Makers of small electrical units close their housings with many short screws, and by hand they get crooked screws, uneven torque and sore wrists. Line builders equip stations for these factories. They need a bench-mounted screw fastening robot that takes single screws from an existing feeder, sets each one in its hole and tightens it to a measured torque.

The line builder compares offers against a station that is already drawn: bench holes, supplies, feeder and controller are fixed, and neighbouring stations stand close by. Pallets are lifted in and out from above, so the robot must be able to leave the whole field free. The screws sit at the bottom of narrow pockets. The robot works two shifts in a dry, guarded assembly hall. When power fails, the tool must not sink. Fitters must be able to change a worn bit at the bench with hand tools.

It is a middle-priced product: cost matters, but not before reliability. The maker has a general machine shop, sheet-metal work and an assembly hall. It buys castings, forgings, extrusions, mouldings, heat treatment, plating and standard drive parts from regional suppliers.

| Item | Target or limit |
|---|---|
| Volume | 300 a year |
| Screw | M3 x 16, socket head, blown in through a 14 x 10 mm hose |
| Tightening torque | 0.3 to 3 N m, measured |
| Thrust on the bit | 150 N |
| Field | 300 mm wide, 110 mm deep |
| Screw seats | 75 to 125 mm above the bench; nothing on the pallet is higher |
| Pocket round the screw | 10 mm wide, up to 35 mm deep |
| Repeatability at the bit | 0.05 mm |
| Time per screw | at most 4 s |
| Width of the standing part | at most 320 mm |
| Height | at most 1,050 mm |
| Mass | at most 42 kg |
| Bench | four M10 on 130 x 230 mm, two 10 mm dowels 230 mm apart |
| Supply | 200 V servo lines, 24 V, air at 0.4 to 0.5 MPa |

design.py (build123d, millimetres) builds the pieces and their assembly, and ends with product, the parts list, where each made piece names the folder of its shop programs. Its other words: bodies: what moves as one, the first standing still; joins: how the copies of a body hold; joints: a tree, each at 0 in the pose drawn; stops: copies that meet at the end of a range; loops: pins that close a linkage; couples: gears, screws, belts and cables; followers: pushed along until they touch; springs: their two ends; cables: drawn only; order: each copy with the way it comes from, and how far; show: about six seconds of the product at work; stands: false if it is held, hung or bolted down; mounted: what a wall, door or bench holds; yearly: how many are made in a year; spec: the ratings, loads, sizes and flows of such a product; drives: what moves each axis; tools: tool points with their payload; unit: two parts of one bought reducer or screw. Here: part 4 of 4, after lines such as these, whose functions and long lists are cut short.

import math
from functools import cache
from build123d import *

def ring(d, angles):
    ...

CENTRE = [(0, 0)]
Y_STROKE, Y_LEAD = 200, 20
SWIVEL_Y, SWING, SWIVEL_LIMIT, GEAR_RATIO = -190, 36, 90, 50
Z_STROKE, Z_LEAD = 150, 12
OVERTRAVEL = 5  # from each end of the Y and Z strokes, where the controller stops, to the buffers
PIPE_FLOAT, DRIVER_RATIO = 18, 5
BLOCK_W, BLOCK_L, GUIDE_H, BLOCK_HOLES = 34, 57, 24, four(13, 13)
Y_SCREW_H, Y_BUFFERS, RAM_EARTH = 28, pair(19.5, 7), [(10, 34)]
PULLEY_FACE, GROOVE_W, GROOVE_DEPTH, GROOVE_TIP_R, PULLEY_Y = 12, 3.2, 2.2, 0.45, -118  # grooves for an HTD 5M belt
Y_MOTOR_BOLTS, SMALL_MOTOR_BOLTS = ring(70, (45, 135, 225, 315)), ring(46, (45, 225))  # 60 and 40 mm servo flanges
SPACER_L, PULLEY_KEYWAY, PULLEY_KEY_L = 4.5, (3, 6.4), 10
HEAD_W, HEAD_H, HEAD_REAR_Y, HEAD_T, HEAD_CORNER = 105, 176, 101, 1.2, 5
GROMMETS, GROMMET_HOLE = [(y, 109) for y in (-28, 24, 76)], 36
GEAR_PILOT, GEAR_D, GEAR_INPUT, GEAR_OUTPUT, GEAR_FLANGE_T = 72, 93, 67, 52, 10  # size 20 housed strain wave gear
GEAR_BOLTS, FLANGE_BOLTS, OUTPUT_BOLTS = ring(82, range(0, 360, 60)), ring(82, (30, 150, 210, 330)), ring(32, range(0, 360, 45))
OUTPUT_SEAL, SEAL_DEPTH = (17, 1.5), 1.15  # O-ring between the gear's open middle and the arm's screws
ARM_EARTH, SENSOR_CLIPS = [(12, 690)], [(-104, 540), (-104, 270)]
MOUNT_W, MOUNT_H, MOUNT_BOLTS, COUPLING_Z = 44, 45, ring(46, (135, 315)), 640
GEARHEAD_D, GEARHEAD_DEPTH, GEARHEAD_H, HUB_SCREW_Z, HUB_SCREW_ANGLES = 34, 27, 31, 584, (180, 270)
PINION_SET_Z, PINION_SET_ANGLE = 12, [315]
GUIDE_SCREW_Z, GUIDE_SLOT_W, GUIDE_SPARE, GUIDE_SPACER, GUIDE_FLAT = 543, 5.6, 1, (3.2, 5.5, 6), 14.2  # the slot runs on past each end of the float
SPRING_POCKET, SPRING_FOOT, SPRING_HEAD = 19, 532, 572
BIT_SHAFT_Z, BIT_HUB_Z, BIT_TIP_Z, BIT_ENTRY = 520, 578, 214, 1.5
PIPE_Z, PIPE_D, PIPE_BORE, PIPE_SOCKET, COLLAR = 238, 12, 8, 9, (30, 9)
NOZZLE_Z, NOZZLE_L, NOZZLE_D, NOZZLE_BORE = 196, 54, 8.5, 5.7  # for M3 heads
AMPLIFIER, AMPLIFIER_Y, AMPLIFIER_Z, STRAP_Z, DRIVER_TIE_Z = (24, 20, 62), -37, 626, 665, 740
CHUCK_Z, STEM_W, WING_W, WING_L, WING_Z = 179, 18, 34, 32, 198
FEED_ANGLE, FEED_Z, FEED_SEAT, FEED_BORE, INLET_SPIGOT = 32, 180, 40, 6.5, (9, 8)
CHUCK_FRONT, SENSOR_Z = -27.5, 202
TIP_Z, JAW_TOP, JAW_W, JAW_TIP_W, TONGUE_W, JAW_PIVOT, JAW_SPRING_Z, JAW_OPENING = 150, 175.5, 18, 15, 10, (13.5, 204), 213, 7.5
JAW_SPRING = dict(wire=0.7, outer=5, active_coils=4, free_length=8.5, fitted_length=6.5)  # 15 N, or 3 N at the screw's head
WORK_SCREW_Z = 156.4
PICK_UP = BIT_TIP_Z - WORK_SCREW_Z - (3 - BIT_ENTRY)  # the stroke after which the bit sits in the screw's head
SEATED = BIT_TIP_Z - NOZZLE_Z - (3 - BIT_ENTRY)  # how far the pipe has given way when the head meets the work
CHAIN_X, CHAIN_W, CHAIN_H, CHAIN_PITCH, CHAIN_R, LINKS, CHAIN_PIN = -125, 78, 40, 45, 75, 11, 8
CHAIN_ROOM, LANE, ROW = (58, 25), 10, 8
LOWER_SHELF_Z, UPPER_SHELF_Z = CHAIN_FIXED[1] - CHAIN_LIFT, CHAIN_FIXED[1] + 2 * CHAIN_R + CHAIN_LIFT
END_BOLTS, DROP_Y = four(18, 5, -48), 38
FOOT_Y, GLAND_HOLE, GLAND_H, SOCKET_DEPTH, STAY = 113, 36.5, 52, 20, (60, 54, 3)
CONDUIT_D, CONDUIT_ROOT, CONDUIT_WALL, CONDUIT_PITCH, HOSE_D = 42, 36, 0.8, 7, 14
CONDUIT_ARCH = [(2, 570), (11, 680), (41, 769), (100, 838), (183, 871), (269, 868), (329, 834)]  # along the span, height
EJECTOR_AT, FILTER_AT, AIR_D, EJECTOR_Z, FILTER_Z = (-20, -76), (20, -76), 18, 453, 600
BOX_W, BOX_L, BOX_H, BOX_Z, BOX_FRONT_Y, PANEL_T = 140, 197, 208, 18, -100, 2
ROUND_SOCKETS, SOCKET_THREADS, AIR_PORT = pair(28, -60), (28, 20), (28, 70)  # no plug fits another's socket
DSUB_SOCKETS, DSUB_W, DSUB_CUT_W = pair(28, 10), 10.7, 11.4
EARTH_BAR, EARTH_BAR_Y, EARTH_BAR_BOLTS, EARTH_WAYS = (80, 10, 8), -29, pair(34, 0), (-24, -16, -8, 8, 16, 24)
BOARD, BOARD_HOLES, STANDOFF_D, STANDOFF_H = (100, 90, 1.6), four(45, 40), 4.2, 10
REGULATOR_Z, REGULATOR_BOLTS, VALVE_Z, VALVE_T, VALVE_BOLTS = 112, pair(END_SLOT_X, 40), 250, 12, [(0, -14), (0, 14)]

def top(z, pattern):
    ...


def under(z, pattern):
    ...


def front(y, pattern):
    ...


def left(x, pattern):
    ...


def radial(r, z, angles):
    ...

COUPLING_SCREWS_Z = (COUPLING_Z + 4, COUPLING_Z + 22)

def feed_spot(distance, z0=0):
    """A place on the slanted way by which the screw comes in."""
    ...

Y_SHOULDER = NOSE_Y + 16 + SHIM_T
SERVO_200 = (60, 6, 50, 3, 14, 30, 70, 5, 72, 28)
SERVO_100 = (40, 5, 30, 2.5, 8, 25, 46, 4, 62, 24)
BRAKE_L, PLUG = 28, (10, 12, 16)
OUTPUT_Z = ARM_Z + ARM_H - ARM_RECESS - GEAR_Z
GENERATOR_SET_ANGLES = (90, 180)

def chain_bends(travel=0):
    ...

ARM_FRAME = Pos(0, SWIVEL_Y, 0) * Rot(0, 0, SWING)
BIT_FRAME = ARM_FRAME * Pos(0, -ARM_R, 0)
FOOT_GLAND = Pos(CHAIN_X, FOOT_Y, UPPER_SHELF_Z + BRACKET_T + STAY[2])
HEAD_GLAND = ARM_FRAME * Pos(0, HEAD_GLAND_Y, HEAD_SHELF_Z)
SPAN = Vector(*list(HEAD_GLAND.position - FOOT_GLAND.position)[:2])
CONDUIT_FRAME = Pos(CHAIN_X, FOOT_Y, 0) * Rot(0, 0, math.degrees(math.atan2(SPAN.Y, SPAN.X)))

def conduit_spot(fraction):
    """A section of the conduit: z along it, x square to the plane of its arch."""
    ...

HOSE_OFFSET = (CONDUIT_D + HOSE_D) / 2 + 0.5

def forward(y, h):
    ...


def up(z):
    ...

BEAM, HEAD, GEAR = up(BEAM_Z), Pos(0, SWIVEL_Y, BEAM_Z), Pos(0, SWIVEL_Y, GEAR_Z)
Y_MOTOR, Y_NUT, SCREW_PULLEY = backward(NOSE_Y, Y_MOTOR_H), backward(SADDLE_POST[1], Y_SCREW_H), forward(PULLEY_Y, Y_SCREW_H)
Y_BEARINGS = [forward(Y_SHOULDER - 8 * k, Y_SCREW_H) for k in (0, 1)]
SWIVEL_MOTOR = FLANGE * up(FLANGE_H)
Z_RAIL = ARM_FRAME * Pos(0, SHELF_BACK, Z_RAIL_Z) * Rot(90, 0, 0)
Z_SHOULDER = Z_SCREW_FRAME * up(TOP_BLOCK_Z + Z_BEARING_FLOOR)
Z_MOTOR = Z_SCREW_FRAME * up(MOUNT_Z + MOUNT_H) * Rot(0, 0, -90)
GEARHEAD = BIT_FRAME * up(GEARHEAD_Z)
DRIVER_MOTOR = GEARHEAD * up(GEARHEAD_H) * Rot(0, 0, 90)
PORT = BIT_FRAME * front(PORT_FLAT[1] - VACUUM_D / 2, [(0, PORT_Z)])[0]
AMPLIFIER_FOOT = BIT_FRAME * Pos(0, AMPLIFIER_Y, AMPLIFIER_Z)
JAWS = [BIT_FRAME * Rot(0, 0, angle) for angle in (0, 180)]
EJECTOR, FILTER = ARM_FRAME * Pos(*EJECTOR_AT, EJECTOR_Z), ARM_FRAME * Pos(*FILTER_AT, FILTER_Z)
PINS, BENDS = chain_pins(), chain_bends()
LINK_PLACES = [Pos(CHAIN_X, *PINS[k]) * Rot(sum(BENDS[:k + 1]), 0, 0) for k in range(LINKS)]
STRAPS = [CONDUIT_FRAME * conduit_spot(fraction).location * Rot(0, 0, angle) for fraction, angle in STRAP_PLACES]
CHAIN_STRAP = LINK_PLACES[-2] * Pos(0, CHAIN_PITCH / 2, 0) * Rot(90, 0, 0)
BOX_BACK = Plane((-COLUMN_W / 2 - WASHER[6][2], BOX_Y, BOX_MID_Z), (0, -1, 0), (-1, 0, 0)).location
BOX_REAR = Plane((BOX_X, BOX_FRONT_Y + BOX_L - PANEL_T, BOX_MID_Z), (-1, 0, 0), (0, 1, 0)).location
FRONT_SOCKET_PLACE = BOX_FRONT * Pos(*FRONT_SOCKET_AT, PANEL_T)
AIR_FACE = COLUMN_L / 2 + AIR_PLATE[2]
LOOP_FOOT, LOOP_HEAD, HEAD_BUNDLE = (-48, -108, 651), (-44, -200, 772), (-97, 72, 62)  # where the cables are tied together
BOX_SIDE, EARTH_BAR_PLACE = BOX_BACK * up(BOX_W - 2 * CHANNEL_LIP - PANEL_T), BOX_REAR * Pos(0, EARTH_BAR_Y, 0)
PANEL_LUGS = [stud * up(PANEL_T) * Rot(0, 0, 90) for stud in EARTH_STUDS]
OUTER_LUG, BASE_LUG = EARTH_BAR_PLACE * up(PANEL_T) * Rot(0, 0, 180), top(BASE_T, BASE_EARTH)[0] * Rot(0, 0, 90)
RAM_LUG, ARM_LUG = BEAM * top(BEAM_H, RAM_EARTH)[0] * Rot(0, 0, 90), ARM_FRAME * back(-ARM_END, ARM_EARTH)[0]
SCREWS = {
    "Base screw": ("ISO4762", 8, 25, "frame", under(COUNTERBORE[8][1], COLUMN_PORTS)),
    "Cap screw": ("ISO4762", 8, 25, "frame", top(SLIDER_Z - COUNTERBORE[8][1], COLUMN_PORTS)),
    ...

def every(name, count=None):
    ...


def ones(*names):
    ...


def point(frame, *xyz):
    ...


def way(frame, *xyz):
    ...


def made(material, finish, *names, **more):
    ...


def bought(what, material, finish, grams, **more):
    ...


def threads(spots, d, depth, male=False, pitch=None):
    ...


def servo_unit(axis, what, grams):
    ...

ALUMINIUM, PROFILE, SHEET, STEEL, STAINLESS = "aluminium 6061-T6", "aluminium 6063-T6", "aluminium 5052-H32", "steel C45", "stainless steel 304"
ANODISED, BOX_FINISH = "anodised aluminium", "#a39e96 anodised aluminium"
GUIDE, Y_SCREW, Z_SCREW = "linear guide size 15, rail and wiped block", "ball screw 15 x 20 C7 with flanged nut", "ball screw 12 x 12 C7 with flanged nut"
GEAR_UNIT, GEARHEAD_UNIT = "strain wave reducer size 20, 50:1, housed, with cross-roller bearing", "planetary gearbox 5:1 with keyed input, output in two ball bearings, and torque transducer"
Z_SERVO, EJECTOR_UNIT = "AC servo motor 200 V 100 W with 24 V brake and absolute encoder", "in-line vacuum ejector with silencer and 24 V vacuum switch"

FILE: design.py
CHAIN, FITTING, SENSOR_SOCKET = "drag chain 45 pitch, 58 x 25, R75", "swivel conduit fitting M36", "snap-in twin M8 sensor socket"

PIECES = {
    **made("mild steel S235", "#77787a nickel", "Base plate"),
    **made("mild steel S235", "zinc steel", "Motor plate", "Bearing cap", "Lower chain bracket", "Upper chain bracket", "Conduit bracket", "Air plate"),
    **made("structural steel S355", "zinc steel", "Conduit stay"),
    **made(PROFILE, ANODISED, "Column", "Y table"),
    **made(PROFILE, BOX_FINISH, "Box floor", "Box roof"),
    **made(ALUMINIUM, ANODISED, "Column cap", "Slider plate", "Nut bracket", "Front plate", "Rear plate", "Motor pulley", "Screw pulley", "Swivel housing", "Motor flange", "Lid",
           "Z frame", "Z bearing block", "Z motor mount", "Z carriage", "Driver holder"),
    **made(SHEET, ANODISED, "Side cover", "Z cover left", "Z cover right"),
    **made(SHEET, BOX_FINISH, "Box side", "Box back", "Box front", "Box rear"),
    **made(STAINLESS, "brushed stainless steel", "Head cover", "Motor cover left", "Motor cover right", "Belt cover"),
    **made("aluminium A356", "#c4c5c7 paint", "Arm"),
    **made(STEEL, "blackened steel", "Bearing spacer", "Pressure flange", "Z foot", "Chuck support", "Pipe guide"),
    **made("alloy steel 42CrMo4", "blackened steel", "Bit shaft"),
    **made(STEEL, "#77726b nickel", "Driver sleeve"),
    **made(STEEL, "#8d8a84 nickel", "Chuck body"),
    **made("stainless steel 303", "stainless steel", "Vacuum holder", "Inlet tube"),
    **made(STAINLESS, "#a8a49c chrome", "Suction pipe"),
    **made("case-hardening steel 16MnCr5", "#8a8b8d steel", "Jaw"),
    **made("tool steel O1", "#8a8b8d steel", "Nozzle"),
    **made("spring steel", "steel", "Pipe spring", "Jaw spring"),
    **made("FR4", "green", "Junction board"),
    **{name: {"bought": f"{standard} M{m}x{length}", "finish": "stainless steel" if standard == "ISO7380" else "zinc steel"} for name, (standard, m, length, _, _) in SCREWS.items()},
    **{name: {"bought": what} for name, what in {
        "Plate dowel": "ISO2338 5x16", "Table dowel": "ISO2338 4x16", "Housing dowel": "ISO2338 4x16", "Arm dowel": "ISO2338 4x16", "Stop pin": "ISO2338 8x24", "Jaw pin": "ISO2338 3x32",
        "Plate washer": "ISO7089 M8", "Motor plate washer": "ISO7089 M5", "Bracket washer": "ISO7089 M6",
        "Earth nut": "ISO4032 M4", "Jack nut": "ISO4032 M3", "Clinch nut": "CLINCH M5", "Earth stud": "STUD M4x8",
        "Gear seal": "ORING 70x1.5", "Output seal": "ORING {}x{}".format(*OUTPUT_SEAL), "Standoff": f"STANDOFF M3x{STANDOFF_H}"}.items()},
    **{f"{name} {side} ring": bought(what, "bearing steel 100Cr6", "steel", grams) for name, what, masses in (
        ("Y bearing", "angular contact ball bearing 7001", (7, 14)), ("Z bearing", "angular contact ball bearing 708", (4, 8)),
        ("Y tail bearing", "shielded ball bearing 6900ZZ", (3, 7)), ("Z tail bearing", "shielded ball bearing 626ZZ", (2, 6))) for side, grams in zip(("inner", "outer"), masses)},
    "Y locknut": bought("bearing locknut M12 x 1 with locking set screw", "steel", "blackened steel", 14, threads=threads(top(8, CENTRE), 12, 8, False, 1)),
    "Z locknut": bought("bearing locknut M8 x 1 with locking set screw", "steel", "blackened steel", 7, threads=threads(top(6.5, CENTRE), 8, 6.5, False, 1)),
    "Y shim": bought("shim ring DIN 988 20 x 28", "steel", "steel", 0.7),
    "Z shim": bought("shim ring DIN 988 16 x 22", "steel", "steel", 0.4),
    "Work screw": bought("the work: a 3 x 16 screw from the feeder", "steel", "blackened steel", 1, prop=True),
    **servo_unit("Y", "AC servo motor 200 V 200 W with absolute encoder", 900),
    **servo_unit("Swivel", "AC servo motor 200 V 100 W with absolute encoder", 480),
    **servo_unit("Z", Z_SERVO, 480),
    "Z brake": bought(Z_SERVO, "steel", "black paint", 200),
    **servo_unit("Driver", "AC servo screwdriver motor 200 V 100 W with encoder", 580),
    "Y rail": bought(GUIDE, "steel", "steel", 440),
    "Z rail": bought(GUIDE, "steel", "steel", 370),
    **{name: bought(GUIDE, "steel", "steel", 170, threads=threads(top(GUIDE_H, BLOCK_HOLES), 4, 8)) for name in ("Y guide block", "Z guide block")},
    "Y ball screw": bought(Y_SCREW, "steel", "steel", 520, threads=threads(top(Y_SHOULDER - PULLEY_Y, CENTRE), 12, 13, True, 1)),
    "Y ball nut": bought(Y_SCREW, "steel", "steel", 280),
    "Z ball screw": bought(Z_SCREW, "steel", "steel", 320, threads=threads(top(21, CENTRE), 8, 8.5, True, 1)),
    "Z ball nut": bought(Z_SCREW, "steel", "steel", 110),
    "Gear housing": bought(GEAR_UNIT, "steel", "blackened steel", 640, threads=threads(top(GEAR_FLANGE_T, GEAR_BOLTS + FLANGE_BOLTS), 5, GEAR_FLANGE_T)),
    "Flexspline": bought(GEAR_UNIT, "steel", "steel", 260, threads=threads(under(OUTPUT_Z, OUTPUT_BOLTS), 6, 12)),
    "Wave generator": bought(GEAR_UNIT, "steel", "steel", 80, threads=threads(radial(9, 0, GENERATOR_SET_ANGLES), 3, 5)),
    "Gearhead": bought(GEARHEAD_UNIT, "steel", "blackened steel", 260, threads=threads(top(GEARHEAD_H, SMALL_MOTOR_BOLTS), 4, 8)),
    "Sun pinion": bought(GEARHEAD_UNIT, "steel", "steel", 40, threads=threads(radial(9, PINION_SET_Z, PINION_SET_ANGLE), 3, 5)),
    "Planet carrier": bought(GEARHEAD_UNIT, "steel", "steel", 90),
    "Thrust bearing": bought("thrust ball bearing F8-16M", "steel", "steel", 4),
    "Pulley key": bought(f"parallel key DIN 6885 A 3x3x{PULLEY_KEY_L}", "steel", "steel", 0.7),
    **{name: bought("parallel key DIN 6885 A 3x3x14", "steel", "steel", 1) for name in ("Generator key", "Pinion key")},  # 100 W servos have a 3 mm keyway in their 8 mm shaft
    "Taper ring": bought("slit taper locking ring pair 14 x 18 x 6.3", "steel", "steel", 5),
    "Belt": bought("timing belt 320-5M-10", "rubber CR", "black rubber", 12),
    "Coupling": bought("clamp coupling 19 x 26, bores 6 and 8", "aluminium", "aluminium", 14, threads=threads(front(0.4, [(6, z - COUPLING_Z) for z in COUPLING_SCREWS_Z]), 3, 7)),
    "Buffer": bought("urethane buffer 12 x 7 with M4 stud", "TPU", "#c98a2b plastic", 2, threads=threads(top(0, CENTRE), 4, 6, True)),
    "Ram buffer": bought("elastomer profile buffer 17 x 16, 7 mm stroke, 9 J, with M4 stud", "TPE", "black plastic", 5, threads=threads(top(0, CENTRE), 4, 6, True)),
    "Float buffer": bought("urethane washer 26 x 30 x 3, 90 Shore A", "TPU", "#c98a2b plastic", 0.6),
    "Bit": bought("guided screwdriver bit 2.5 hex x 316 for vacuum pick-up, shank ISO 1173 C 6.3", "tool steel", "steel", 54),
    "Bit ring": bought("round wire snap ring 0.5 for a 6.3 bit holder", "spring steel", "steel", 0.03, flexible=True),
    "Shaft bush": bought("oil-filled sintered bronze bush 10 x 14 x 10", "sintered bronze", "bronze", 5),
    "Guide spacer": bought("spacer sleeve 3.2 x 5.5 x 6", "brass", "nickel", 0.8),
    "Centring sleeve": bought("hardened centring sleeve 8 x 5.3 x 4", "steel", "steel", 0.9),
    "Pipe collar": bought("slit shaft collar 12 x 30 x 9", "steel", "blackened steel", 38, threads=threads(left(0.5, [(-10, COLLAR[1] / 2)]), 3, 10)),
    "Guide bush": bought("sintered bronze bush 12 x 16 x 20", "sintered bronze", "bronze", 12),
    "Vacuum elbow": bought("push-in elbow M5 for 6 mm tube", "PBT-GF30", "#e4e1d6 plastic", 6, threads=threads(top(0, CENTRE), 5, 5, True)),
    "Torque amplifier": bought("in-line strain gauge amplifier 24 V", "aluminium", "#3a3a3c paint", 60),
    "Amplifier plug": bought("in-line strain gauge amplifier 24 V", "brass", "nickel", 12),
    "Amplifier tie": bought("cable tie 4.8 x 250", "PA6", "black plastic", 1, flexible=True),
    "Driver tie": bought("cable tie 4.8 x 250", "PA6", "black plastic", 1, flexible=True),
    "Bundle tie": bought("cable tie 3.6 x 100", "PA6", "black plastic", 0.4, flexible=True),
    "Cable clip": bought("self-adhesive cable clip 3", "PA6", "black plastic", 1),
    "Screw sensor": bought("reflective photoelectric sensor 24 V with bracket", "stainless steel", "steel", 14),
    "Ejector": bought(EJECTOR_UNIT, "acetal (POM)", "white plastic", 45),
    "Ejector fitting": bought(EJECTOR_UNIT, "brass", "brass", 12),
    "Vacuum switch": bought(EJECTOR_UNIT, "PBT-GF30", "black plastic", 6),
    "Vacuum filter": bought("in-line vacuum filter for 6 mm tube", "PC", "#dcdcd6 plastic", 16),
    "Pipe clip": bought("pipe clip 18", "PA6", "black plastic", 2),
    "Conduit gland": bought(FITTING, "PA6", "black plastic", 25, threads=threads(top(0, CENTRE), 36, 20, True, 1.5)),
    "Conduit socket": bought(FITTING, "PA6", "black plastic", 28),
    "Gland nut": bought("locknut M36 x 1.5", "PA6", "black plastic", 8, threads=threads(top(17, CENTRE), 36, 17, False, 1.5)),
    "Conduit": bought("flexible corrugated conduit hose NW36", "PA6", "black plastic", 130, flexible=True),
    "Hose strap": bought("hose strap 12 wide", "PVC", "#b9b6bf plastic", 3, flexible=True),
    "Chain strap": bought("hose strap 8 wide", "PVC", "#b9b6bf plastic", 3, flexible=True),
    "Chain link": bought(CHAIN, "PA6-GF30", "black plastic", 46),
    "Cable clamp": bought("split strain relief insert for drag chain 58 x 25", "rubber EPDM", "black rubber", 13),
    "Chain fixed end": bought("drag chain end bracket with pins", "steel", "zinc steel", 80),
    "Chain moving end": bought("drag chain end bracket with eyes", "steel", "zinc steel", 78),
    "Beam slot nut": bought("T-slot nut M4", "steel", "zinc steel", 2, threads=threads(top(0, CENTRE), 4, 3)),
    "Column slot nut": bought("T-slot nut 8 M6 with spring ball", "steel", "zinc steel", 9, threads=threads(top(0, CENTRE), 6, 5)),
    "Box washer": bought("press-in spacer for M6, 1.6 high, knurled shank 8.7", "steel", "zinc steel", 1.4),
    "Blind grommet": bought("membrane grommet 36", "rubber EPDM", "black rubber", 7),
    "Cable grommet": bought("membrane grommet 36, pierced", "rubber EPDM", "black rubber", 7),
    "Roof grommet": bought("open grommet 36", "rubber EPDM", "black rubber", 4),
    "Air grommet": bought("open grommet 16", "rubber EPDM", "black rubber", 2),
    "Power socket": bought("round panel connector M28, 13 poles and earth, 250 V 10 A", "zinc", "nickel", 55, threads=threads(top(0, CENTRE), 28, 10, True, 1)),
    "Socket nut": bought("panel nut M28 x 1", "brass", "nickel", 12, threads=threads(top(5, CENTRE), 28, 5, False, 1)),
    "Driver socket": bought("round panel connector M20, 3 poles and earth, 250 V 10 A", "zinc", "nickel", 30, threads=threads(top(0, CENTRE), 20, 10, True, 1)),
    "Driver socket nut": bought("panel nut M20 x 1", "brass", "nickel", 7, threads=threads(top(5, CENTRE), 20, 5, False, 1)),
    "Signal socket": bought("D-sub 25 panel connector", "steel", "nickel", 14),
    "IO socket": bought("D-sub 15 panel connector", "steel", "nickel", 10),
    "Earth bar": bought("earth terminal bar, six ways of 4 mm2", "brass", "brass", 50, threads=threads(top(0, EARTH_BAR_BOLTS + CENTRE), 4, EARTH_BAR[2])),
    "Jack post": bought("D-sub jack post M3", "brass", "nickel", 1, threads=threads(top(0, CENTRE), 3, 6, True) + threads(top(5, CENTRE), 3, 4)),
    "Earth lug": bought("crimp ring terminal M4, toothed", "copper", "tin", 1),
    "Sensor socket": bought(SENSOR_SOCKET, "PA6", "black plastic", 8),
    "Socket insert": bought(SENSOR_SOCKET, "brass", "nickel", 3),
    "Filter regulator": bought("air filter-regulator 1/4 with gauge and bracket, 0.4 to 0.5 MPa", "aluminium", "#d5d5d0 paint", 290),
    "Air valve": bought("solenoid valve 3/2, 24 V 1 W", "aluminium", "#d5d5d0 paint", 60),
}

BODIES = {
    "frame": [],
    "ram": ones("Y table", "Front plate", "Rear plate", "Y tail bearing outer ring", "Y shim", "Bearing cap", "Motor plate", "Y motor", "Y encoder", "Belt", "Belt cover", "Swivel housing", "Gear housing", "Gear seal",
                "Motor flange", "Swivel motor", "Swivel encoder", "Lid", "Head cover", "Motor cover left", "Motor cover right", "Cable grommet", "Conduit gland", "Gland nut", "Conduit stay", "Upper chain bracket", "Chain moving end")
    + [copy for name in ("Y rail", "Side cover", "Y bearing outer ring", "Housing dowel", "Stop pin", "Blind grommet") for copy in every(name, 2)]
    + every("Table dowel", 4) + every("Motor plate washer", 4) + every("Ram buffer", 4) + every("Beam slot nut", 3) + every("Clinch nut", 8)[4:] + ["Earth lug-5", "Bundle tie-3"],
    "y screw": ones("Y ball screw", "Y tail bearing inner ring", "Bearing spacer", "Y locknut", "Screw pulley", "Pulley key") + every("Y bearing inner ring", 2),
    "y rotor": ones("Y rotor", "Motor pulley", "Taper ring", "Pressure flange"),
    "swivel rotor": ones("Swivel rotor", "Wave generator", "Generator key", "Thrust bearing"),
    "arm": ones("Arm", "Flexspline", "Output seal", "Z frame", "Z cover left", "Z cover right", "Z rail", "Z foot", "Z bearing block", "Z motor mount", "Z tail bearing outer ring", "Z shim", "Z motor", "Z brake", "Z encoder",
                "Chuck support", "Pipe guide", "Guide bush", "Chuck body", "Inlet tube", "Screw sensor", "Conduit bracket", "Ejector", "Ejector fitting", "Vacuum switch", "Vacuum filter")
    + [copy for name in ("Arm dowel", "Buffer", "Z bearing outer ring", "Jaw pin", "Jaw spring", "Cable clip") for copy in every(name, 2)] + every("Pipe clip", 4)
    + ["Stop pin-3", "Centring sleeve-3", "Centring sleeve-4", "Conduit gland-2", "Gland nut-2", "Earth lug-6", "Bundle tie-1"],
    "z rotor": ones("Z rotor", "Coupling", "Z ball screw", "Z locknut", "Z tail bearing inner ring") + every("Z bearing inner ring", 2),
    "carriage": ones("Z carriage", "Z ball nut", "Driver holder", "Gearhead", "Driver motor", "Driver encoder", "Torque amplifier", "Amplifier plug", "Amplifier tie", "Driver tie", "Driver sleeve", "Pipe spring")
    + every("Z guide block", 2) + every("Centring sleeve", 2) + ["Float buffer-1", "Bundle tie-2"],
    "driver rotor": ones("Driver rotor", "Pinion key", "Sun pinion"),
    "spindle": ones("Planet carrier", "Bit shaft", "Bit ring", "Bit"),
    "pipe": ones("Vacuum holder", "Shaft bush", "Guide spacer", "Vacuum elbow", "Suction pipe", "Nozzle", "Pipe collar"),
    "right jaw": ["Jaw-1"],
    "left jaw": ["Jaw-2"],
    "work": ["Work screw-1"],
    "conduit foot": ["Conduit socket-1"],
    "conduit": ["Conduit socket-2", "Conduit-1", *every("Hose strap", 2)],
    **{f"link {k + 1}": [f"Chain link-{k + 1}"] + {0: ["Cable clamp-1"], LINKS - 2: ["Chain strap-1"], LINKS - 1: ["Cable clamp-2"]}.get(k, []) for k in range(LINKS)},
}
for name, screw in SCREWS.items():
    BODIES[screw[3]] += every(name)

JOINS = [[a, b, how] for how, pairs in {
    "press": [*((pin, "Column cap-1") for pin in every("Plate dowel", 2)), *((pin, "Y table-1") for pin in every("Table dowel", 4)),
              *((pin, "Swivel housing-1") for pin in every("Housing dowel", 2) + every("Stop pin", 2)), *((pin, "Arm-1") for pin in every("Arm dowel", 2) + ["Stop pin-3"]),
              *((pin, "Chuck body-1") for pin in every("Jaw pin", 2) + ["Inlet tube-1"]), *((post, "Box back-1") for post in every("Standoff", 4) + every("Box washer", 4) + ["Earth stud-1"]), ("Earth stud-2", "Box side-1"),
              *zip(every("Clinch nut", 8), 4 * ["Lower chain bracket-1"] + 4 * ["Upper chain bracket-1"]), ("Cable clamp-1", "Chain link-1"), ("Cable clamp-2", f"Chain link-{LINKS}"),
              ("Y tail bearing inner ring-1", "Y ball screw-1"), ("Z tail bearing inner ring-1", "Z ball screw-1"), ("Nozzle-1", "Suction pipe-1"), ("Guide bush-1", "Pipe guide-1"),
              ("Shaft bush-1", "Vacuum holder-1")],
    "glue": [(clip, "Z cover right-1") for clip in every("Cable clip", 2)],  # by their adhesive pads
    "clamp": [("Taper ring-1", "Y rotor-1"), ("Taper ring-1", "Motor pulley-1"),  # drawn tight along the axis by the pressure screws, at 1.13 N m each
              ("Coupling-1", "Z ball screw-1"), ("Coupling-1", "Z rotor-1"), ("Pipe collar-1", "Suction pipe-1"), *((clip, "Ejector-1") for clip in every("Pipe clip", 3)), ("Pipe clip-4", "Vacuum filter-1")],
    "snap": [("Conduit-1", "Conduit socket-1"), ("Conduit-1", "Conduit socket-2"), ("Sensor socket-1", "Box front-1"), ("Bit-1", "Bit ring-1")],
    "tie": [("Hose strap-1", "Conduit-1"), ("Hose strap-2", "Conduit-1"), ("Chain strap-1", f"Chain link-{LINKS - 1}"), ("Amplifier tie-1", "Driver motor-1"), ("Amplifier tie-1", "Torque amplifier-1"),
            ("Driver tie-1", "Driver encoder-1")],
}.items() for a, b in pairs]

UP, DOWN, FORE, AFT, LEFT, RIGHT = [0, 0, 1], [0, 0, -1], [0, -1, 0], [0, 1, 0], [-1, 0, 0], [1, 0, 0]
ARM_FORE, ARM_AFT, ARM_LEFT, ARM_RIGHT = (way(ARM_FRAME, *v) for v in (FORE, AFT, LEFT, RIGHT))
MOST_BEND = 2 * math.degrees(math.asin(CHAIN_PITCH / 2 / CHAIN_R))
CHAIN_BODIES, CLOSING_PIN = ["frame", *(f"link {k + 1}" for k in range(LINKS)), "ram"], 6


def joint(name, kind, on, moves, frame, axis, **more):
    return {"name": name, "type": kind, "on": on, "moves": moves, "at": list(frame.position), "axis": axis, **more}


def chain_joint(k):
    """The lower run hangs on the frame, the upper one on the ram."""
    on, moves, axis = (CHAIN_BODIES[k], CHAIN_BODIES[k + 1], RIGHT) if k < CLOSING_PIN else (CHAIN_BODIES[k + 1], CHAIN_BODIES[k], LEFT)
    return joint(f"chain {k + 1}", "hinge", on, moves, Pos(CHAIN_X, *PINS[k]), axis, range=[-BENDS[k] - 1, MOST_BEND - BENDS[k] + 1], limp=True)


JOINTS = [
    joint("Y", "slide", "frame", "ram", forward(0, Y_SCREW_H), FORE, range=[-OVERTRAVEL, Y_STROKE + OVERTRAVEL]),
    joint("Y screw", "hinge", "ram", "y screw", Y_BEARINGS[0], AFT),
    joint("Y motor", "hinge", "ram", "y rotor", Y_MOTOR, AFT),
    joint("swivel", "hinge", "ram", "arm", GEAR * up(-15), UP, range=[-SWIVEL_LIMIT - SWING, SWIVEL_LIMIT - SWING]),
    joint("swivel motor", "hinge", "ram", "swivel rotor", SWIVEL_MOTOR, UP),
    joint("Z", "slide", "arm", "carriage", Z_RAIL, DOWN, range=[-OVERTRAVEL, Z_STROKE + OVERTRAVEL]),
    joint("Z motor", "hinge", "arm", "z rotor", Z_SHOULDER, UP),
    joint("spindle", "hinge", "carriage", "spindle", GEARHEAD * up(-15), DOWN),
    joint("driver motor", "hinge", "carriage", "driver rotor", DRIVER_MOTOR, DOWN),
    joint("pipe float", "slide", "carriage", "pipe", BIT_FRAME * up(GUIDE_SCREW_Z), UP, range=[0, PIPE_FLOAT]),
    *(joint(f"{side} jaw", "hinge", "arm", f"{side} jaw", jaw * Pos(JAW_PIVOT[0], 0, JAW_PIVOT[1]), way(jaw, *FORE), range=[0, JAW_OPENING]) for side, jaw in zip(("right", "left"), JAWS)),
    joint("screw", "turn-slide", "arm", "work", BIT_FRAME * up(WORK_SCREW_Z), DOWN, range={"slide": [0, 100], "turn": [0, 2160]}, comes_out=True, after={"Z": PICK_UP - 5}),
    joint("conduit swivel", "hinge", "ram", "conduit foot", FOOT_GLAND * up(15), UP),
    joint("conduit flex", "slide", "conduit foot", "conduit", CONDUIT_FRAME * Pos(CONDUIT_ARCH[0][0], 0, CONDUIT_ARCH[0][1]), list(SPAN.normalized()), range=[-45, 2], flexes="Conduit-1"),
    *(chain_joint(k) for k in [*range(CLOSING_PIN), *range(LINKS, CLOSING_PIN, -1)]),
]


# ---- Order of assembly

def put(names, side=None, travel=40, **more):
    names = [names] if isinstance(names, str) else names
    return [{"put": [name if name[0] == "@" or name.rpartition("-")[2].isdigit() else f"{name}-1" for name in names], **({"from": side, "travel": travel} if side else {}), **more}]


def group(name, steps, side, travel=60, **more):
    return [{"group": name, "steps": steps}] + put("@" + name, side, travel, **more)


def drive(*names, only=slice(None), travel=0):
    """Screws go in along their own axes, those that are parallel in one step."""
    steps = []
    for name in names:
        sides = {}
        for copy, spot in list(zip(every(name), SCREWS[name][4]))[only]:
            sides.setdefault(tuple(round(v, 6) for v in way(spot, *UP)), []).append(copy)
        steps += [step for side, together in sides.items() for step in put(together, list(side), travel or SCREWS[name][2] + 8)]
    return steps


def drive_with(washer, name):
    """Each screw is given its washer, and goes in with it."""
    length, spots = SCREWS[name][2], SCREWS[name][4]
    return [step for k, spot in enumerate(spots, 1)
            for step in group(f"{name.lower()} {k}", put(f"{name}-{k}") + put(f"{washer}-{k}", way(spot, *DOWN), length + 2), way(spot, *UP), length + 8)]


def bearing(name, side, k=1):
    return put([f"{name} inner ring-{k}", f"{name} outer ring-{k}"], side, 70)


def servo_parts(axis):
    return [f"{axis} motor", f"{axis} rotor", f"{axis} encoder"]


RAM_STEPS = [
    *put("Y table"), *put(every("Table dowel", 2), FORE), *put(["Table dowel-3", "Table dowel-4"], AFT), *put(every("Beam slot nut", 3), AFT, 230),
    *put(every("Y rail", 2), DOWN), *drive("Y rail screw"), *put(every("Y guide block", 4), AFT, 400),
    *group("y screw", put("Nut bracket") + put(["Y ball screw", "Y ball nut"], path=[[0, 36, 0], [0, 0, 4], [0, 160, 0]]) + drive("Y nut screw"), DOWN),
    *group("front plate", put("Front plate") + put(every("Ram buffer", 2), AFT), FORE), *drive("Front corner screw", "Front rib screw"),
    *bearing("Y bearing", FORE), *bearing("Y bearing", FORE, 2), *put("Y shim", FORE, 70), *put("Bearing cap", FORE), *drive("Bearing cap screw"), *put("Bearing spacer", FORE), *put("Y locknut", FORE),
    *bearing("Y tail bearing", AFT), *group("rear plate", put("Rear plate") + put(every("Ram buffer", 4)[2:], FORE), AFT), *drive("Rear corner screw", "Rear rib screw"),
    *put("Slider plate", DOWN), *drive("Y block screw", "Nut bracket screw"),  # last, when the bracket has found its place on the screw
]
Y_DRIVE_STEPS = [
    *put("Pulley key", RIGHT), *put("Screw pulley", FORE), *drive("Pulley set screw"),
    *group("y motor", put("Motor plate") + put(servo_parts("Y"), AFT) + drive("Y motor screw") + put("Motor pulley", FORE), UP, 100),
    *put("Belt", FORE), *drive_with("Motor plate washer", "Motor plate screw"),  # with the plate drawn up to the belt's tension
    *put("Taper ring", FORE), *put("Pressure flange", FORE), *drive("Pressure screw"),
]
SWIVEL_STEPS = [
    *group("housing", put("Swivel housing") + put(every("Housing dowel", 2), AFT) + put(every("Stop pin", 2), DOWN), FORE), *drive("Housing screw"),
    *put(["Gear housing", "Flexspline"], UP, 60), *drive("Gear screw"), *put("Gear seal", UP),
    *group("swivel motor", put("Motor flange") + put(servo_parts("Swivel"), UP) + drive("Swivel motor screw") + put("Thrust bearing", DOWN) + put("Generator key", RIGHT, 5)
           + put("Wave generator", DOWN) + drive("Generator set screw"), UP), *drive("Flange screw"),
    *put("Belt cover", UP), *drive("Belt cover screw"),
    *group("arm", put("Arm") + put(["Stop pin-3", "Output seal"], UP) + put(every("Arm dowel", 2), ARM_FORE), DOWN), *drive("Arm screw"),
]
CHUCK_STEPS = [
    *put("Chuck body"), *put("Inlet tube", way(BIT_FRAME * feed_spot(0), *UP)),
    *put("Jaw spring-1", ARM_RIGHT), *put("Jaw-1", ARM_RIGHT), *put("Jaw spring-2", ARM_LEFT), *put("Jaw-2", ARM_LEFT), *put(every("Jaw pin", 2), ARM_AFT),
    *put("Screw sensor", ARM_FORE), *drive("Sensor screw"),
    *put("Work screw", UP, 90),  # in use the feeder blows it in through hose and inlet
]
CARRIAGE_STEPS = [
    *put("Z carriage"), *put(["Z ball screw", "Z ball nut"], UP, 400), *drive("Z nut screw"),
    *bearing("Z tail bearing", DOWN),  # pressed on by its inner ring, with the screw's bare upper shoulder on a hollow anvil and the carriage hanging free
    *put(every("Centring sleeve", 2), UP), *put("Driver holder", UP, 80), *drive("Holder screw"),
    *group("bearing block", put("Z bearing block") + put("Buffer-1", DOWN), UP), *bearing("Z bearing", UP), *bearing("Z bearing", UP, 2), *put("Z shim", UP), *put("Z locknut", UP),
]
FLOAT_STEPS = [
    *put("Driver sleeve"), *put("Float buffer", UP, 50), *group("vacuum holder", put("Vacuum holder") + put("Shaft bush", UP), UP, 100),
    *put("Guide spacer", ARM_FORE), *drive("Guide screw"), *put("Pipe spring", UP, 50),
]

TOOL_STEPS = [
    *put("Chuck support"), *group("guide", put("Pipe guide") + put("Guide bush", UP), UP), *group("chuck", CHUCK_STEPS, DOWN), *drive("Chuck screw", "Port plug"), *put(every("Centring sleeve", 4)[2:], UP),
    *group("pipe", put("Suction pipe") + put("Nozzle", DOWN) + put("Pipe collar", UP) + drive("Collar screw"), UP, 70), *put("Bit", UP, 300),
]
Z_STEPS = [
    *group("z rail", put("Z frame") + put("Z rail", ARM_FORE) + drive("Z rail screw") + put(every("Z guide block", 2), UP, 200), ARM_FORE), *drive("Z frame screw"),
    *group("carriage", CARRIAGE_STEPS, ARM_FORE), *drive("Z block screw"), *drive("Shelf screw", only=slice(2, 4)),  # last, when the block has found its place on the screw
    *put("Z motor mount", UP), *drive("Mount screw"), *put("Coupling", UP, 60), *put(servo_parts("Z") + ["Z brake"], UP, 130), *drive("Z motor screw"), *drive("Coupling screw", travel=35),
    *group("foot", put("Z foot") + put("Buffer-2", UP), DOWN), *drive("Shelf screw", only=slice(2)),
    *group("gearhead", put(["Gearhead", "Sun pinion", "Planet carrier"]) + group("bit shaft", put("Bit shaft") + put("Bit ring", in_place="opened"), DOWN) + drive("Hub set screw"), UP, 120), *drive("Gearhead screw"),
    *group("driver motor", put(servo_parts("Driver")) + put("Pinion key", ARM_AFT, 5), UP), *drive("Driver motor screw"), *drive("Pinion set screw", travel=20),
    *group("float", FLOAT_STEPS, DOWN, 70), *drive("Sleeve screw"), *put("Vacuum elbow", ARM_FORE),
    *group("tool", TOOL_STEPS, None, path=[[0, 0, -45], [70 * v for v in ARM_FORE]]), *drive("Support screw", "Pipe set screw"),  # the same way serves to change the bit over a bench
    *put(["Torque amplifier", "Amplifier plug"], ARM_FORE), *put(["Amplifier tie", "Driver tie"], in_place="tied"),
    *put("Earth lug-6", ARM_AFT), *drive("Arm earth screw"), *put("Conduit bracket", ARM_AFT), *drive("Conduit bracket screw"),
    *group("ejector", put(["Ejector", "Ejector fitting", "Vacuum switch"]) + put(every("Pipe clip", 2), DOWN, 120) + put("Pipe clip-3", UP, 70), ARM_LEFT),
    *group("filter", put("Vacuum filter") + put("Pipe clip-4", UP), ARM_RIGHT), *drive("Clip screw", travel=45),
    *put("Z cover left", ARM_LEFT), *put("Z cover right", ARM_RIGHT), *drive("Z cover screw"), *put(every("Cable clip", 2), ARM_RIGHT),
]
BOX_STEPS = [
    *group("box back", put("Box back") + put(every("Standoff", 4) + every("Box washer", 4) + ["Earth stud-1"], RIGHT) + put("Earth lug-1", LEFT) + put("Earth nut-1", LEFT)
           + put("Junction board", LEFT) + drive("Board screw"), LEFT), *drive("Box screw"),
    *put("Box floor", FORE, 200), *group("box roof", put("Box roof") + put("Roof grommet", UP), FORE, 200),
    *group("box side", put("Box side") + put("Earth stud-2", LEFT) + put("Earth lug-2", RIGHT) + put("Earth nut-2", RIGHT), FORE, 200),
    *group("box front", put("Box front") + put(["Sensor socket", *every("Socket insert", 2)], FORE), FORE), *drive("Front panel screw"),
    *group("box rear", put("Box rear") + put(["Power socket", "Driver socket", "Signal socket", "IO socket"], AFT) + put(["Socket nut", "Driver socket nut"], FORE) + put(every("Jack post", 4), AFT)
           + put(every("Jack nut", 4), FORE) + put("Earth bar", FORE) + drive("Earth bar screw") + put("Earth lug-3", AFT) + drive("Earth screw") + put("Air grommet", AFT), AFT),
    *drive("Rear panel screw"), *put("Earth lug-4", UP), *drive("Base earth screw"),
    *put("Air plate", AFT), *drive("Air plate screw"), *put(["Filter regulator", "Air valve"], AFT), *drive("Regulator screw", "Valve screw", travel=90),
]
HARNESS_STEPS = [
    *put("Earth lug-5", UP), *drive("Ram earth screw"),
    *group("lower bracket", put("Lower chain bracket") + put(every("Clinch nut", 4), DOWN), LEFT, 110),
    *drive_with("Bracket washer", "Lower bracket screw"), *put("Chain fixed end", UP), *drive("Fixed end screw"),
    *put("Side cover-1", RIGHT), *put("Side cover-2", LEFT), *drive("Side cover screw"),
    *group("upper bracket", put("Upper chain bracket") + put(every("Clinch nut", 8)[4:], UP), LEFT), *drive("Upper bracket screw"), *put("Conduit stay", UP),
    *(step for k in (1, 2) for step in put([f"Conduit gland-{k}", f"Conduit socket-{k}"], UP) + put(f"Gland nut-{k}", DOWN, 20)),
    *put("Chain moving end", DOWN), *drive("Moving end screw"), *put("Chain link", in_place="opened"), *put("Cable clamp-1", AFT, 60),
    *put(f"Chain link-{LINKS}", in_place="opened"), *put("Cable clamp-2", AFT, 60), *(step for link in every("Chain link", LINKS)[1:-1] for step in put(link, in_place="opened")),
    *put(["Motor cover left", "Motor cover right"], UP, 100), *put(every("Blind grommet", 2) + ["Cable grommet"], LEFT, 12), *put("Head cover", path=[[0, 0, HEAD_H], [-HEAD_W, 0, 0]]),
    *drive("Head cover screw", only=slice(2)), *put("Lid", UP), *drive("Lid screw", "Motor cover screw"), *drive("Head cover screw", only=slice(2, 7)),
    *put("Conduit", UP), *put(every("Hose strap", 2) + every("Bundle tie", 3) + ["Chain strap"], in_place="tied"),
]
ORDER = [
    *put("Column"), *put("Base plate", DOWN), *drive("Base screw"), *put(every("Column slot nut", 8), UP, 270), *put("Column cap", UP), *drive("Cap screw"), *put(every("Plate dowel", 2), UP),
    *group("ram", RAM_STEPS, UP), *drive_with("Plate washer", "Plate screw"),
    *Y_DRIVE_STEPS, *SWIVEL_STEPS, *Z_STEPS, *BOX_STEPS, *HARNESS_STEPS,
]

# ---- Cables
# Supply: the controller, a cabinet of its own on single-phase 200 to 230 V, holds the mains breaker, the servo amplifiers, the 24 V supply and the stop circuit.
# Its stop button drops the ready relay, which cuts the amplifiers and the 24 V branch of brake and valve; the Z brake, whose coil a Zener diode quenches, closes within 20 ms. The robot works inside a guard.
#   200 V servo rails: Y 1.5 A (4.5 A peak), swivel and Z 0.9 A (2.7 A peak) by Power socket-1; driver 0.9 A (2.7 A peak) by Driver socket-1; pins 10 A, cores 0.5 mm2
#   Earth: from both round sockets to the earth bar, one wire to a terminal; from there a wire each to the box's side and back, base, ram and Z frame, and a core of each motor cable.
#     The bar and the end panels' screws bear on bare metal, and so bond rear, roof, floor and front
#   24 V, 1 A, by IO socket-1 and the junction board's fuse: Z brake 0.3 A (in the Z power cable), air valve 0.05 A, torque amplifier, vacuum switch and screw sensor 0.02 A each
#   5 V, 0.4 A, by Signal socket-1 and the junction board: the four encoders; its 3.6 V, 2.6 Ah cell keeps the three absolute ones (20 uA each) for five years
#   Air, 0.4 to 0.5 MPa: filter regulator, valve, chain, conduit, ejector. Vacuum: ejector, filter, elbow, pipe.
#   Screws: the blue hose comes from the feeder, which stands apart and has its own blow valve; the hose ends behind the relay box
CORE, BLACK, EARTH = 6.5, "black rubber", "green and yellow PVC"


def stop(body, frame, at, heading):
    return [body, point(frame, *at), list(Vector(*way(frame, *heading)).normalized())]


def cable(d, through, finish=BLACK):
    return {"d": d, "finish": finish, "through": through}


def through_chain(a, b):
    """From under the box's roof to the ram, in lane a across the chain and row b."""
    drop = Pos(CHAIN_X + CORE * a, DROP_Y + CORE * b, 0)
    return [stop("frame", drop, (0, 0, BOX_Z + BOX_H - 12), UP), stop("frame", drop, (0, 0, LOWER_SHELF_Z - 4), UP),
            *(stop(f"link {k + 1}", link, (LANE * a, CHAIN_PITCH / 2, -ROW * b), AFT) for k, link in enumerate(LINK_PLACES)), stop("ram", Pos(CHAIN_X, *PINS[-1]), (LANE * a, -4, ROW * b), FORE)]


def into_head(a, b):
    """Under the upper bracket, and up through the middle grommet."""
    (y, h), tie = GROMMETS[1], BEAM * Pos(*HEAD_BUNDLE)
    return [stop("ram", tie, (a, 53, b - 18), FORE), stop("ram", tie, (a, b / 2, b), (0, -1, 0.8)), stop("ram", BEAM, (-84 + a / 2, y + 14 + a, h - 16 + b), (0.7, -0.7, 0.7)),
            stop("ram", BEAM, (-HEAD_W / 2 - 3, y + a, h + b), RIGHT)]


def through_conduit(a, b):
    foot = Pos(CHAIN_X, FOOT_Y, 0) * Rot(0, 0, 90) * Pos(a, b, 0)
    lane = lambda fraction: CONDUIT_FRAME * conduit_spot(fraction).location * Rot(0, 0, 90) * Pos(-a, -b, 0)
    return [stop("ram", foot, (26 - a, 0, UPPER_SHELF_Z - 44 + a), LEFT), stop("ram", foot, (0, 0, UPPER_SHELF_Z - 17), UP), stop("ram", foot, (0, 0, FOOT_GLAND.position.Z + GLAND_H - 10), UP),
            *(stop("conduit", lane(fraction), (0, 0, 0), UP) for fraction in (0.3, 0.42, 0.54, 0.66, 0.78, 0.89, 1)), stop("arm", lane(1), (0, 0, GLAND_H), UP)]


def to_driver(a, b):
    """The hanging loop beside the Z cover, which gives the carriage its stroke."""
    foot, head = (ARM_FRAME * Pos(*at) * Pos(a + 3, 0, b) for at in (LOOP_FOOT, LOOP_HEAD))
    return [stop("arm", foot, (1, 28, 10), (-0.2, -1, -0.5)), stop("arm", foot, (0, 0, 0), FORE), stop("carriage", head, (0, 0, 0), (0.2, -1, 0))]


def plug(body, motor, servo, encoder=False, lift=0):
    z = servo[8] + (servo[9] - 4 + lift if encoder else -2)
    return stop(body, motor, (-servo[0] / 2 - PLUG[0] / 2, 6.5 if encoder else -6.5, z), DOWN)


def from_power(k, dx):
    return [stop("frame", BOX_REAR, (ROUND_SOCKETS[k][0] + dx, ROUND_SOCKETS[k][1], -20), DOWN), stop("frame", BOX_REAR, (ROUND_SOCKETS[k][0] / 2 + dx, -10, -55), AFT)]


def lug_end(body, lug, heading):
    return stop(body, lug, (0, 14, 2), heading)


def bar_end(k, side, heading):
    """At terminal k of the earth bar, on its upper or its lower side."""
    return stop("frame", EARTH_BAR_PLACE, (EARTH_WAYS[k], side * EARTH_BAR[1] / 2, -EARTH_BAR[2] / 2), heading)


def board_end(x, y, heading):
    return stop("frame", BOX_BACK, (x, y, STANDOFF_H + BOARD[2] + 8), heading)


BOARD_PLUGS = {"Y": (-27, 36), "swivel": (-9, 36), "Z": (9, 36), "driver": (27, 36), "sensors": (-24, 18), "valve": (24, 18), "brake": (0, 18), "front": (38, 2),
               "encoders": (-20, -35), "signals": (18, -35)}
HEX = [(0, 0)] + ring(2 * CORE, range(0, 360, 60))

CABLES = [
    cable(6, from_power(0, -7) + through_chain(1.5, -1) + into_head(-3.3, -3.3) + [plug("ram", Y_MOTOR, SERVO_200)]),
    cable(6, [board_end(*BOARD_PLUGS["Y"], UP)] + through_chain(1.5, 0) + into_head(3.3, -3.3) + [plug("ram", Y_MOTOR, SERVO_200, True)]),
    *(cable(6, start + through_chain(*lane) + into_head(a, 3.3) + [stop("ram", BEAM, (-18 + 2 * a, 18, 136), (0, -0.3, 1)), stop("ram", BEAM, (-22 + a, -20, 163), FORE), stop("ram", BEAM, (-22 + a, -155, 163), FORE),
                                                                    plug("ram", SWIVEL_MOTOR, SERVO_100, encoder)])
      for start, lane, a, encoder in ((from_power(0, 0), (1.5, 1), -3.3, False), ([board_end(*BOARD_PLUGS["swivel"], UP)], (0.5, 1), 3.3, True))),
    *(cable(6, start + through_chain(*lane) + through_conduit(*HEX[k]) + [stop("arm", ARM_FRAME, (20 + a, -42, 672), (1, -0.4, 0)), stop("arm", ARM_FRAME, (37 + a, -52, 705), UP),
                                                                           stop("arm", ARM_FRAME, (25 + a, -54, 775), (-0.3, -0.2, 1)), stop("arm", ARM_FRAME, (-2 + a, -82, 822), (-0.6, -1, 0)),
                                                                           stop("arm", ARM_FRAME, (-20 + a, -110, 796), (0, -0.2, -1)), plug("arm", Z_MOTOR, SERVO_100, encoder, BRAKE_L)])
      for start, lane, k, a, encoder in ((from_power(0, 7), (0.5, 0), 1, 0, False), ([board_end(*BOARD_PLUGS["Z"], UP)], (0.5, -1), 2, 6.5, True))),
    cable(6, from_power(1, 0) + through_chain(-0.5, -1) + through_conduit(*HEX[3]) + to_driver(0, 3.3)
          + [stop("carriage", BIT_FRAME, (-20, -28, DRIVER_TIE_Z), DOWN), stop("carriage", BIT_FRAME, (1, -25, 719), RIGHT)]),
    cable(6, [board_end(*BOARD_PLUGS["driver"], UP)] + through_chain(-0.5, 0) + through_conduit(*HEX[4]) + to_driver(0, -3.3)
          + [stop("carriage", BIT_FRAME, (-12, -25, 762), RIGHT)]),
    cable(5, [board_end(*BOARD_PLUGS["sensors"], UP)] + through_chain(-0.5, 1) + through_conduit(*HEX[5]) + to_driver(-6, 3.3)
          + [stop("carriage", BIT_FRAME, (-27, -22, DRIVER_TIE_Z), DOWN), stop("carriage", BIT_FRAME, (-31, -27, 632), DOWN), stop("carriage", BIT_FRAME, (-16, -36, 608), (1, -0.4, 0)), stop("carriage", AMPLIFIER_FOOT, (0, -3, 0), UP)]),
    cable(4, [stop("carriage", AMPLIFIER_FOOT, (0, 0, AMPLIFIER[2] + 31), UP), stop("carriage", AMPLIFIER_FOOT, (0, 0, 132), UP), stop("carriage", AMPLIFIER_FOOT, (10, -7, 146), (1, -0.6, 0)),
              stop("carriage", AMPLIFIER_FOOT, (22, -8, 128), (0.2, 0.2, -1)), stop("carriage", BIT_FRAME, (25, -20, 690), DOWN), stop("carriage", BIT_FRAME, (32, -6, 652), DOWN), stop("carriage", BIT_FRAME, (18.5, 0, 635), LEFT)]),
    cable(3, [board_end(*BOARD_PLUGS["sensors"], UP)] + through_chain(-1.5, 0) + through_conduit(*HEX[6])
          + [stop("arm", ARM_FRAME, (-14, -55, 610), (-0.1, -0.2, -1)), stop("arm", EJECTOR, (0, AIR_D / 2 + 5, 96), DOWN)]),
    cable(3, [board_end(*BOARD_PLUGS["sensors"], UP)] + through_chain(-1.5, 1) + through_conduit(0, 0)
          + [stop("arm", ARM_FRAME, (34, -70, 620), (0.2, -0.4, -1)), *(stop("arm", ARM_FRAME, (39, *at), DOWN) for at in SENSOR_CLIPS), stop("arm", ARM_FRAME, (38, -180, 200), (0, -1, -0.4)),
             stop("arm", BIT_FRAME, (5, CHUCK_FRONT + 7, SENSOR_Z - 30), LEFT)]),
    cable(6, [stop("frame", Pos(0, AIR_FACE + VALVE_T / 2, VALVE_Z), (-21, 0, 0), LEFT), stop("frame", BOX_REAR, (AIR_PORT[0] - 40, AIR_PORT[1] + 15, 50), (1, -0.4, 0)), stop("frame", BOX_REAR, (*AIR_PORT, 2), DOWN),
              stop("frame", BOX_REAR, (20, 55, -35), (-0.4, 0, -1))] + through_chain(-1.5, -1) + through_conduit(-9, 6) + [stop("arm", EJECTOR, (0, 0, 183), DOWN)]),
    cable(6, [stop("arm", EJECTOR, (16, 0, 117), RIGHT), stop("arm", FILTER, (0, 0, 0), UP)]),
    cable(6, [stop("arm", FILTER, (0, 0, 72), UP), stop("arm", ARM_FRAME, (-4, -68, 698), (-1, 0.2, 0))] + to_driver(-6, -3.3)
          + [stop("carriage", BIT_FRAME, (-33, -19, DRIVER_TIE_Z), DOWN), stop("carriage", BIT_FRAME, (-32, -12, 600), DOWN), stop("pipe", PORT, (0, 11, 17), FORE)]),
    cable(6, [stop("frame", Pos(0, AIR_FACE + 30, REGULATOR_Z), (36, 0, 0), RIGHT), stop("frame", Pos(0, AIR_FACE + 18, 0), (72, 0, 180), UP), stop("frame", Pos(0, AIR_FACE + VALVE_T / 2, VALVE_Z), (21, 0, 0), LEFT)]),
    cable(3, [board_end(*BOARD_PLUGS["valve"], UP), stop("frame", BOX_REAR, (AIR_PORT[0], AIR_PORT[1] + 3.8, -8), UP), stop("frame", BOX_REAR, (AIR_PORT[0], AIR_PORT[1] + 3.8, 10), UP),
              stop("frame", Pos(), (-75, 135, 215), (1, 0, 0.6)), stop("frame", Pos(), (-40, 122, 272), (1, 0, 1)), stop("frame", Pos(0, AIR_FACE + 9, VALVE_Z), (-8, 0, 36), RIGHT)]),
    cable(4, [board_end(*BOARD_PLUGS["brake"], UP), stop("frame", BOX_REAR, (ROUND_SOCKETS[0][0], ROUND_SOCKETS[0][1] + 7, -20), UP)]),
    *(cable(3, [stop("frame", BOX_REAR, (x, y - 5, -22), DOWN), stop("frame", BOX_REAR, (x / 2, y - 12, -34), (-x, -14, 0)), stop("frame", BOX_REAR, (x / 4, y, -14), (0, 1, 0.7)), bar_end(k, -1, AFT)], EARTH)
      for (x, y), k in zip(ROUND_SOCKETS, (2, 3))),
    *(cable(3, [lug_end("frame", lug, (0, 1, 0.5)), stop("frame", EARTH_BAR_PLACE, (1.8 * EARTH_WAYS[k], 22, -15), (-EARTH_WAYS[k], 0, 6)), bar_end(k, 1, FORE)], EARTH) for lug, k in zip(PANEL_LUGS, (0, 5))),
    cable(3, [lug_end("frame", OUTER_LUG, AFT), stop("frame", BOX_REAR, (0, -70, 6), (0, -1, 0.1)), stop("frame", Pos(), (-100, 112, 24), (1, 0.5, -0.1)),
              stop("frame", Pos(), (-72, 130, 22), RIGHT), lug_end("frame", BASE_LUG, (0.8, -1, 0))], EARTH),
    cable(3, [bar_end(1, 1, AFT)] + through_chain(2, 0.5) + into_head(0, 0) + [lug_end("ram", RAM_LUG, FORE)], EARTH),
    cable(3, [bar_end(4, 1, AFT)] + through_chain(-2, 0.5) + through_conduit(9, -5.6)
          + [stop("arm", ARM_FRAME, (10, -62, 660), FORE), lug_end("arm", ARM_LUG, FORE)], EARTH),
    cable(4, [board_end(*BOARD_PLUGS["front"], UP), stop("frame", FRONT_SOCKET_PLACE, (0, 0, -18), UP)]),
    *(cable(8, [stop("frame", BOX_REAR, (*at, -9), DOWN), board_end(*BOARD_PLUGS[name], DOWN)]) for at, name in zip(DSUB_SOCKETS, ("encoders", "signals"))),
    cable(HOSE_D, [stop("frame", Pos(), (-150, 125, 118), (0, 1, -0.1)), stop("frame", Pos(), (-150, 335, 113), (0, 1, 0.15)), stop("frame", Pos(), (-150, 486, 212), (0, 0.1, 1)),
                   stop(f"link {LINKS - 3}", Pos(), (-150, 410, 332), (0, -1, 1.1)), stop(f"link {LINKS - 2}", Pos(), (-153, 330, 412), (0, -1, 0.6)),
                   stop(f"link {LINKS - 1}", CHAIN_STRAP, (-30, -CHAIN_H / 2 - 10, 0), (0, -0.5, -1)), stop("ram", Pos(), (-149, 209, 535), (0.1, -0.65, 1)),
                   stop("conduit", STRAPS[0], (0, HOSE_OFFSET, 0), (0.2, -0.1, 1)), stop("conduit", CONDUIT_FRAME * conduit_spot(0.37).location * Rot(0, 0, -50), (0, HOSE_OFFSET + 1, 0), (0.3, 0, 1)),
                   stop("conduit", CONDUIT_FRAME * conduit_spot(0.47).location, (HOSE_OFFSET, 0, 0), UP),
                   stop("conduit", CONDUIT_FRAME * conduit_spot(0.63).location, (HOSE_OFFSET, 3, 0), UP), stop("conduit", STRAPS[1], (0, HOSE_OFFSET, 0), UP),
                   stop("arm", ARM_FRAME, (50, -112, 800), (0, -1, -0.75)), stop("arm", ARM_FRAME, (48, -218, 604), (-0.1, -0.4, -1)), stop("arm", ARM_FRAME, (25, -277, 410), (-0.1, 0, -1)),
                   stop("arm", BIT_FRAME * feed_spot(FEED_SEAT + 22), (0, 0, 0), DOWN), stop("arm", BIT_FRAME * feed_spot(FEED_SEAT + 11), (0, 0, 0), DOWN)], "#1668d8 plastic"),
]



def travel(y0, y1, swivel0, swivel1, seconds, steps=4):
    """The ram and the arm move together, and the chain rolls along."""
    moves = []
    for k in range(1, steps + 1):
        y = y0 + (y1 - y0) * k / steps
        chain = {f"chain {n + 1}": bend - BENDS[n] for n, bend in enumerate(chain_bends(y)) if n not in (0, CLOSING_PIN, LINKS)}
        moves.append({"move": {"Y": y, "swivel": swivel0 + (swivel1 - swivel0) * k / steps, **chain}, "seconds": seconds / steps, "steady": True})
    return moves


def fasten(turns):
    """The bit picks the screw up in the jaws, carries it down, and drives it while the pipe, stopped by the work, gives way."""
    landed = Z_STROKE - PIPE_FLOAT
    stages = [(PICK_UP, 0, turns, 0.25), (landed, 0, turns + 1, 0.35), (landed + SEATED, SEATED, turns + 3, 0.5), (landed, 0, turns + 3, 0.1), (PICK_UP, 0, turns + 3, 0.25), (0, 0, turns + 3, 0.25)]
    return [{"move": {"Z": z, "pipe float": give, "spindle": 360 * turn, "screw.slide": max(z - PICK_UP, 0), "screw.turn": 360 * turn}, "seconds": seconds, "steady": True} for z, give, turn, seconds in stages]


product = {
    "name": "Y-theta screw fastening robot",
    "yearly": 300,
    "pieces": PIECES,
    "bodies": BODIES,
    "joins": JOINS,
    "joints": JOINTS,
    "stops": [{"joint": "Y", "at": -OVERTRAVEL, "between": ["Nut bracket-1", "Ram buffer-1"]}, {"joint": "Y", "at": Y_STROKE + OVERTRAVEL, "between": ["Nut bracket-1", "Ram buffer-3"]},
              {"joint": "Z", "at": -OVERTRAVEL, "between": ["Driver holder-1", "Buffer-1"]}, {"joint": "Z", "at": Z_STROKE + OVERTRAVEL, "between": ["Z carriage-1", "Buffer-2"]},
              {"joint": "pipe float", "at": 0, "between": ["Vacuum holder-1", "Float buffer-1"]}, {"joint": "pipe float", "at": PIPE_FLOAT, "between": ["Vacuum holder-1", "Driver holder-1"]}],
    "loops": [{"between": CHAIN_BODIES[CLOSING_PIN:CLOSING_PIN + 2], "at": [CHAIN_X, *PINS[CLOSING_PIN]], "axis": RIGHT}, {"between": ["conduit", "arm"], "at": point(HEAD_GLAND, 0, 0, 15), "axis": UP}],
    "couples": [{"follows": "Y screw", "drive": "Y", "ratio": -360 / Y_LEAD, "between": ["Y ball screw-1", "Y ball nut-1"], "unit": True},
                {"follows": "Y motor", "drive": "Y screw", "between": ["Motor pulley-1", "Screw pulley-1"], "belt": "Belt-1"},
                {"follows": "swivel motor", "drive": "swivel", "ratio": -GEAR_RATIO, "between": ["Wave generator-1", "Flexspline-1"], "unit": True},
                {"follows": "Z motor", "drive": "Z", "ratio": 360 / Z_LEAD, "between": ["Z ball screw-1", "Z ball nut-1"], "unit": True},
                {"follows": "driver motor", "drive": "spindle", "ratio": DRIVER_RATIO, "between": ["Sun pinion-1", "Planet carrier-1"], "unit": True}],
    "followers": [{"joint": "right jaw", "between": ["Jaw-1", "Nozzle-1", "Suction pipe-1"], "toward": -1}, {"joint": "left jaw", "between": ["Jaw-2", "Nozzle-1", "Suction pipe-1"], "toward": -1}],
    "springs": [{"copy": "Pipe spring-1", "from": ["pipe", point(BIT_FRAME, 0, 0, SPRING_FOOT)], "to": ["carriage", point(BIT_FRAME, 0, 0, SPRING_HEAD)]},
                *({"copy": f"Jaw spring-{k + 1}", "from": ["arm", point(jaw, STEM_W / 2, 0, JAW_SPRING_Z)], "to": [f"{side} jaw", point(jaw, STEM_W / 2 + JAW_SPRING["fitted_length"], 0, JAW_SPRING_Z)]}
                  for k, (side, jaw) in enumerate(zip(("right", "left"), JAWS)))],
    # Motor torque x ratio x efficiency. Y: 0.637 N m, 28:24, lead 20, 0.9. Swivel: 0.318 N m, 50:1, 0.75. Z: 0.318 N m, lead 12, 0.9. Spindle: 0.318 N m, 5:1, 0.9; its controller stops at 3 N m.
    "drives": [{"joint": "Y", "by": ["Y motor-1", "Y rotor-1"], "rated": 210, "peak": 630, "speed": 1000},
               {"joint": "swivel", "by": ["Swivel motor-1", "Swivel rotor-1"], "rated": 12, "peak": 36, "speed": 360},
               {"joint": "Z", "by": ["Z motor-1", "Z rotor-1"], "rated": 150, "peak": 450, "speed": 720, "brake": True},
               {"joint": "spindle", "by": ["Driver motor-1", "Driver rotor-1"], "rated": 1.4, "peak": 3, "speed": 6000}],
    "tools": [{"on": "Bit-1", "at": point(BIT_FRAME, 0, 0, BIT_TIP_Z), "payload_kg": 0.01}],  # it carries one screw
    "cables": CABLES,
    "order": ORDER,
    "show": [*travel(0, 100, 0, 30, 0.9), *fasten(0), *travel(100, Y_STROKE, 30, -95, 1.1), *fasten(3), *travel(Y_STROKE, 0, -95, 0, 1.2, 8)],
    "stands": False,
    "mounted": ["Base plate-1"],
    "spec": {"grams": 37000, "volts": 200,
             "flows": [{"of": "air", "bar": 0.6, "in": point(BIT_FRAME, 0, 0, NOZZLE_Z + 2), "out": point(PORT, 0, 0, -6), "bore": 2}],  # 0.6 bar under the room's pressure
             "loads": [{"on": "Bit-1", "newtons": 150, "way": UP, "at": point(BIT_FRAME, 0, 0, BIT_TIP_Z)}, {"joint": "spindle", "newton_metres": 3}]},
}
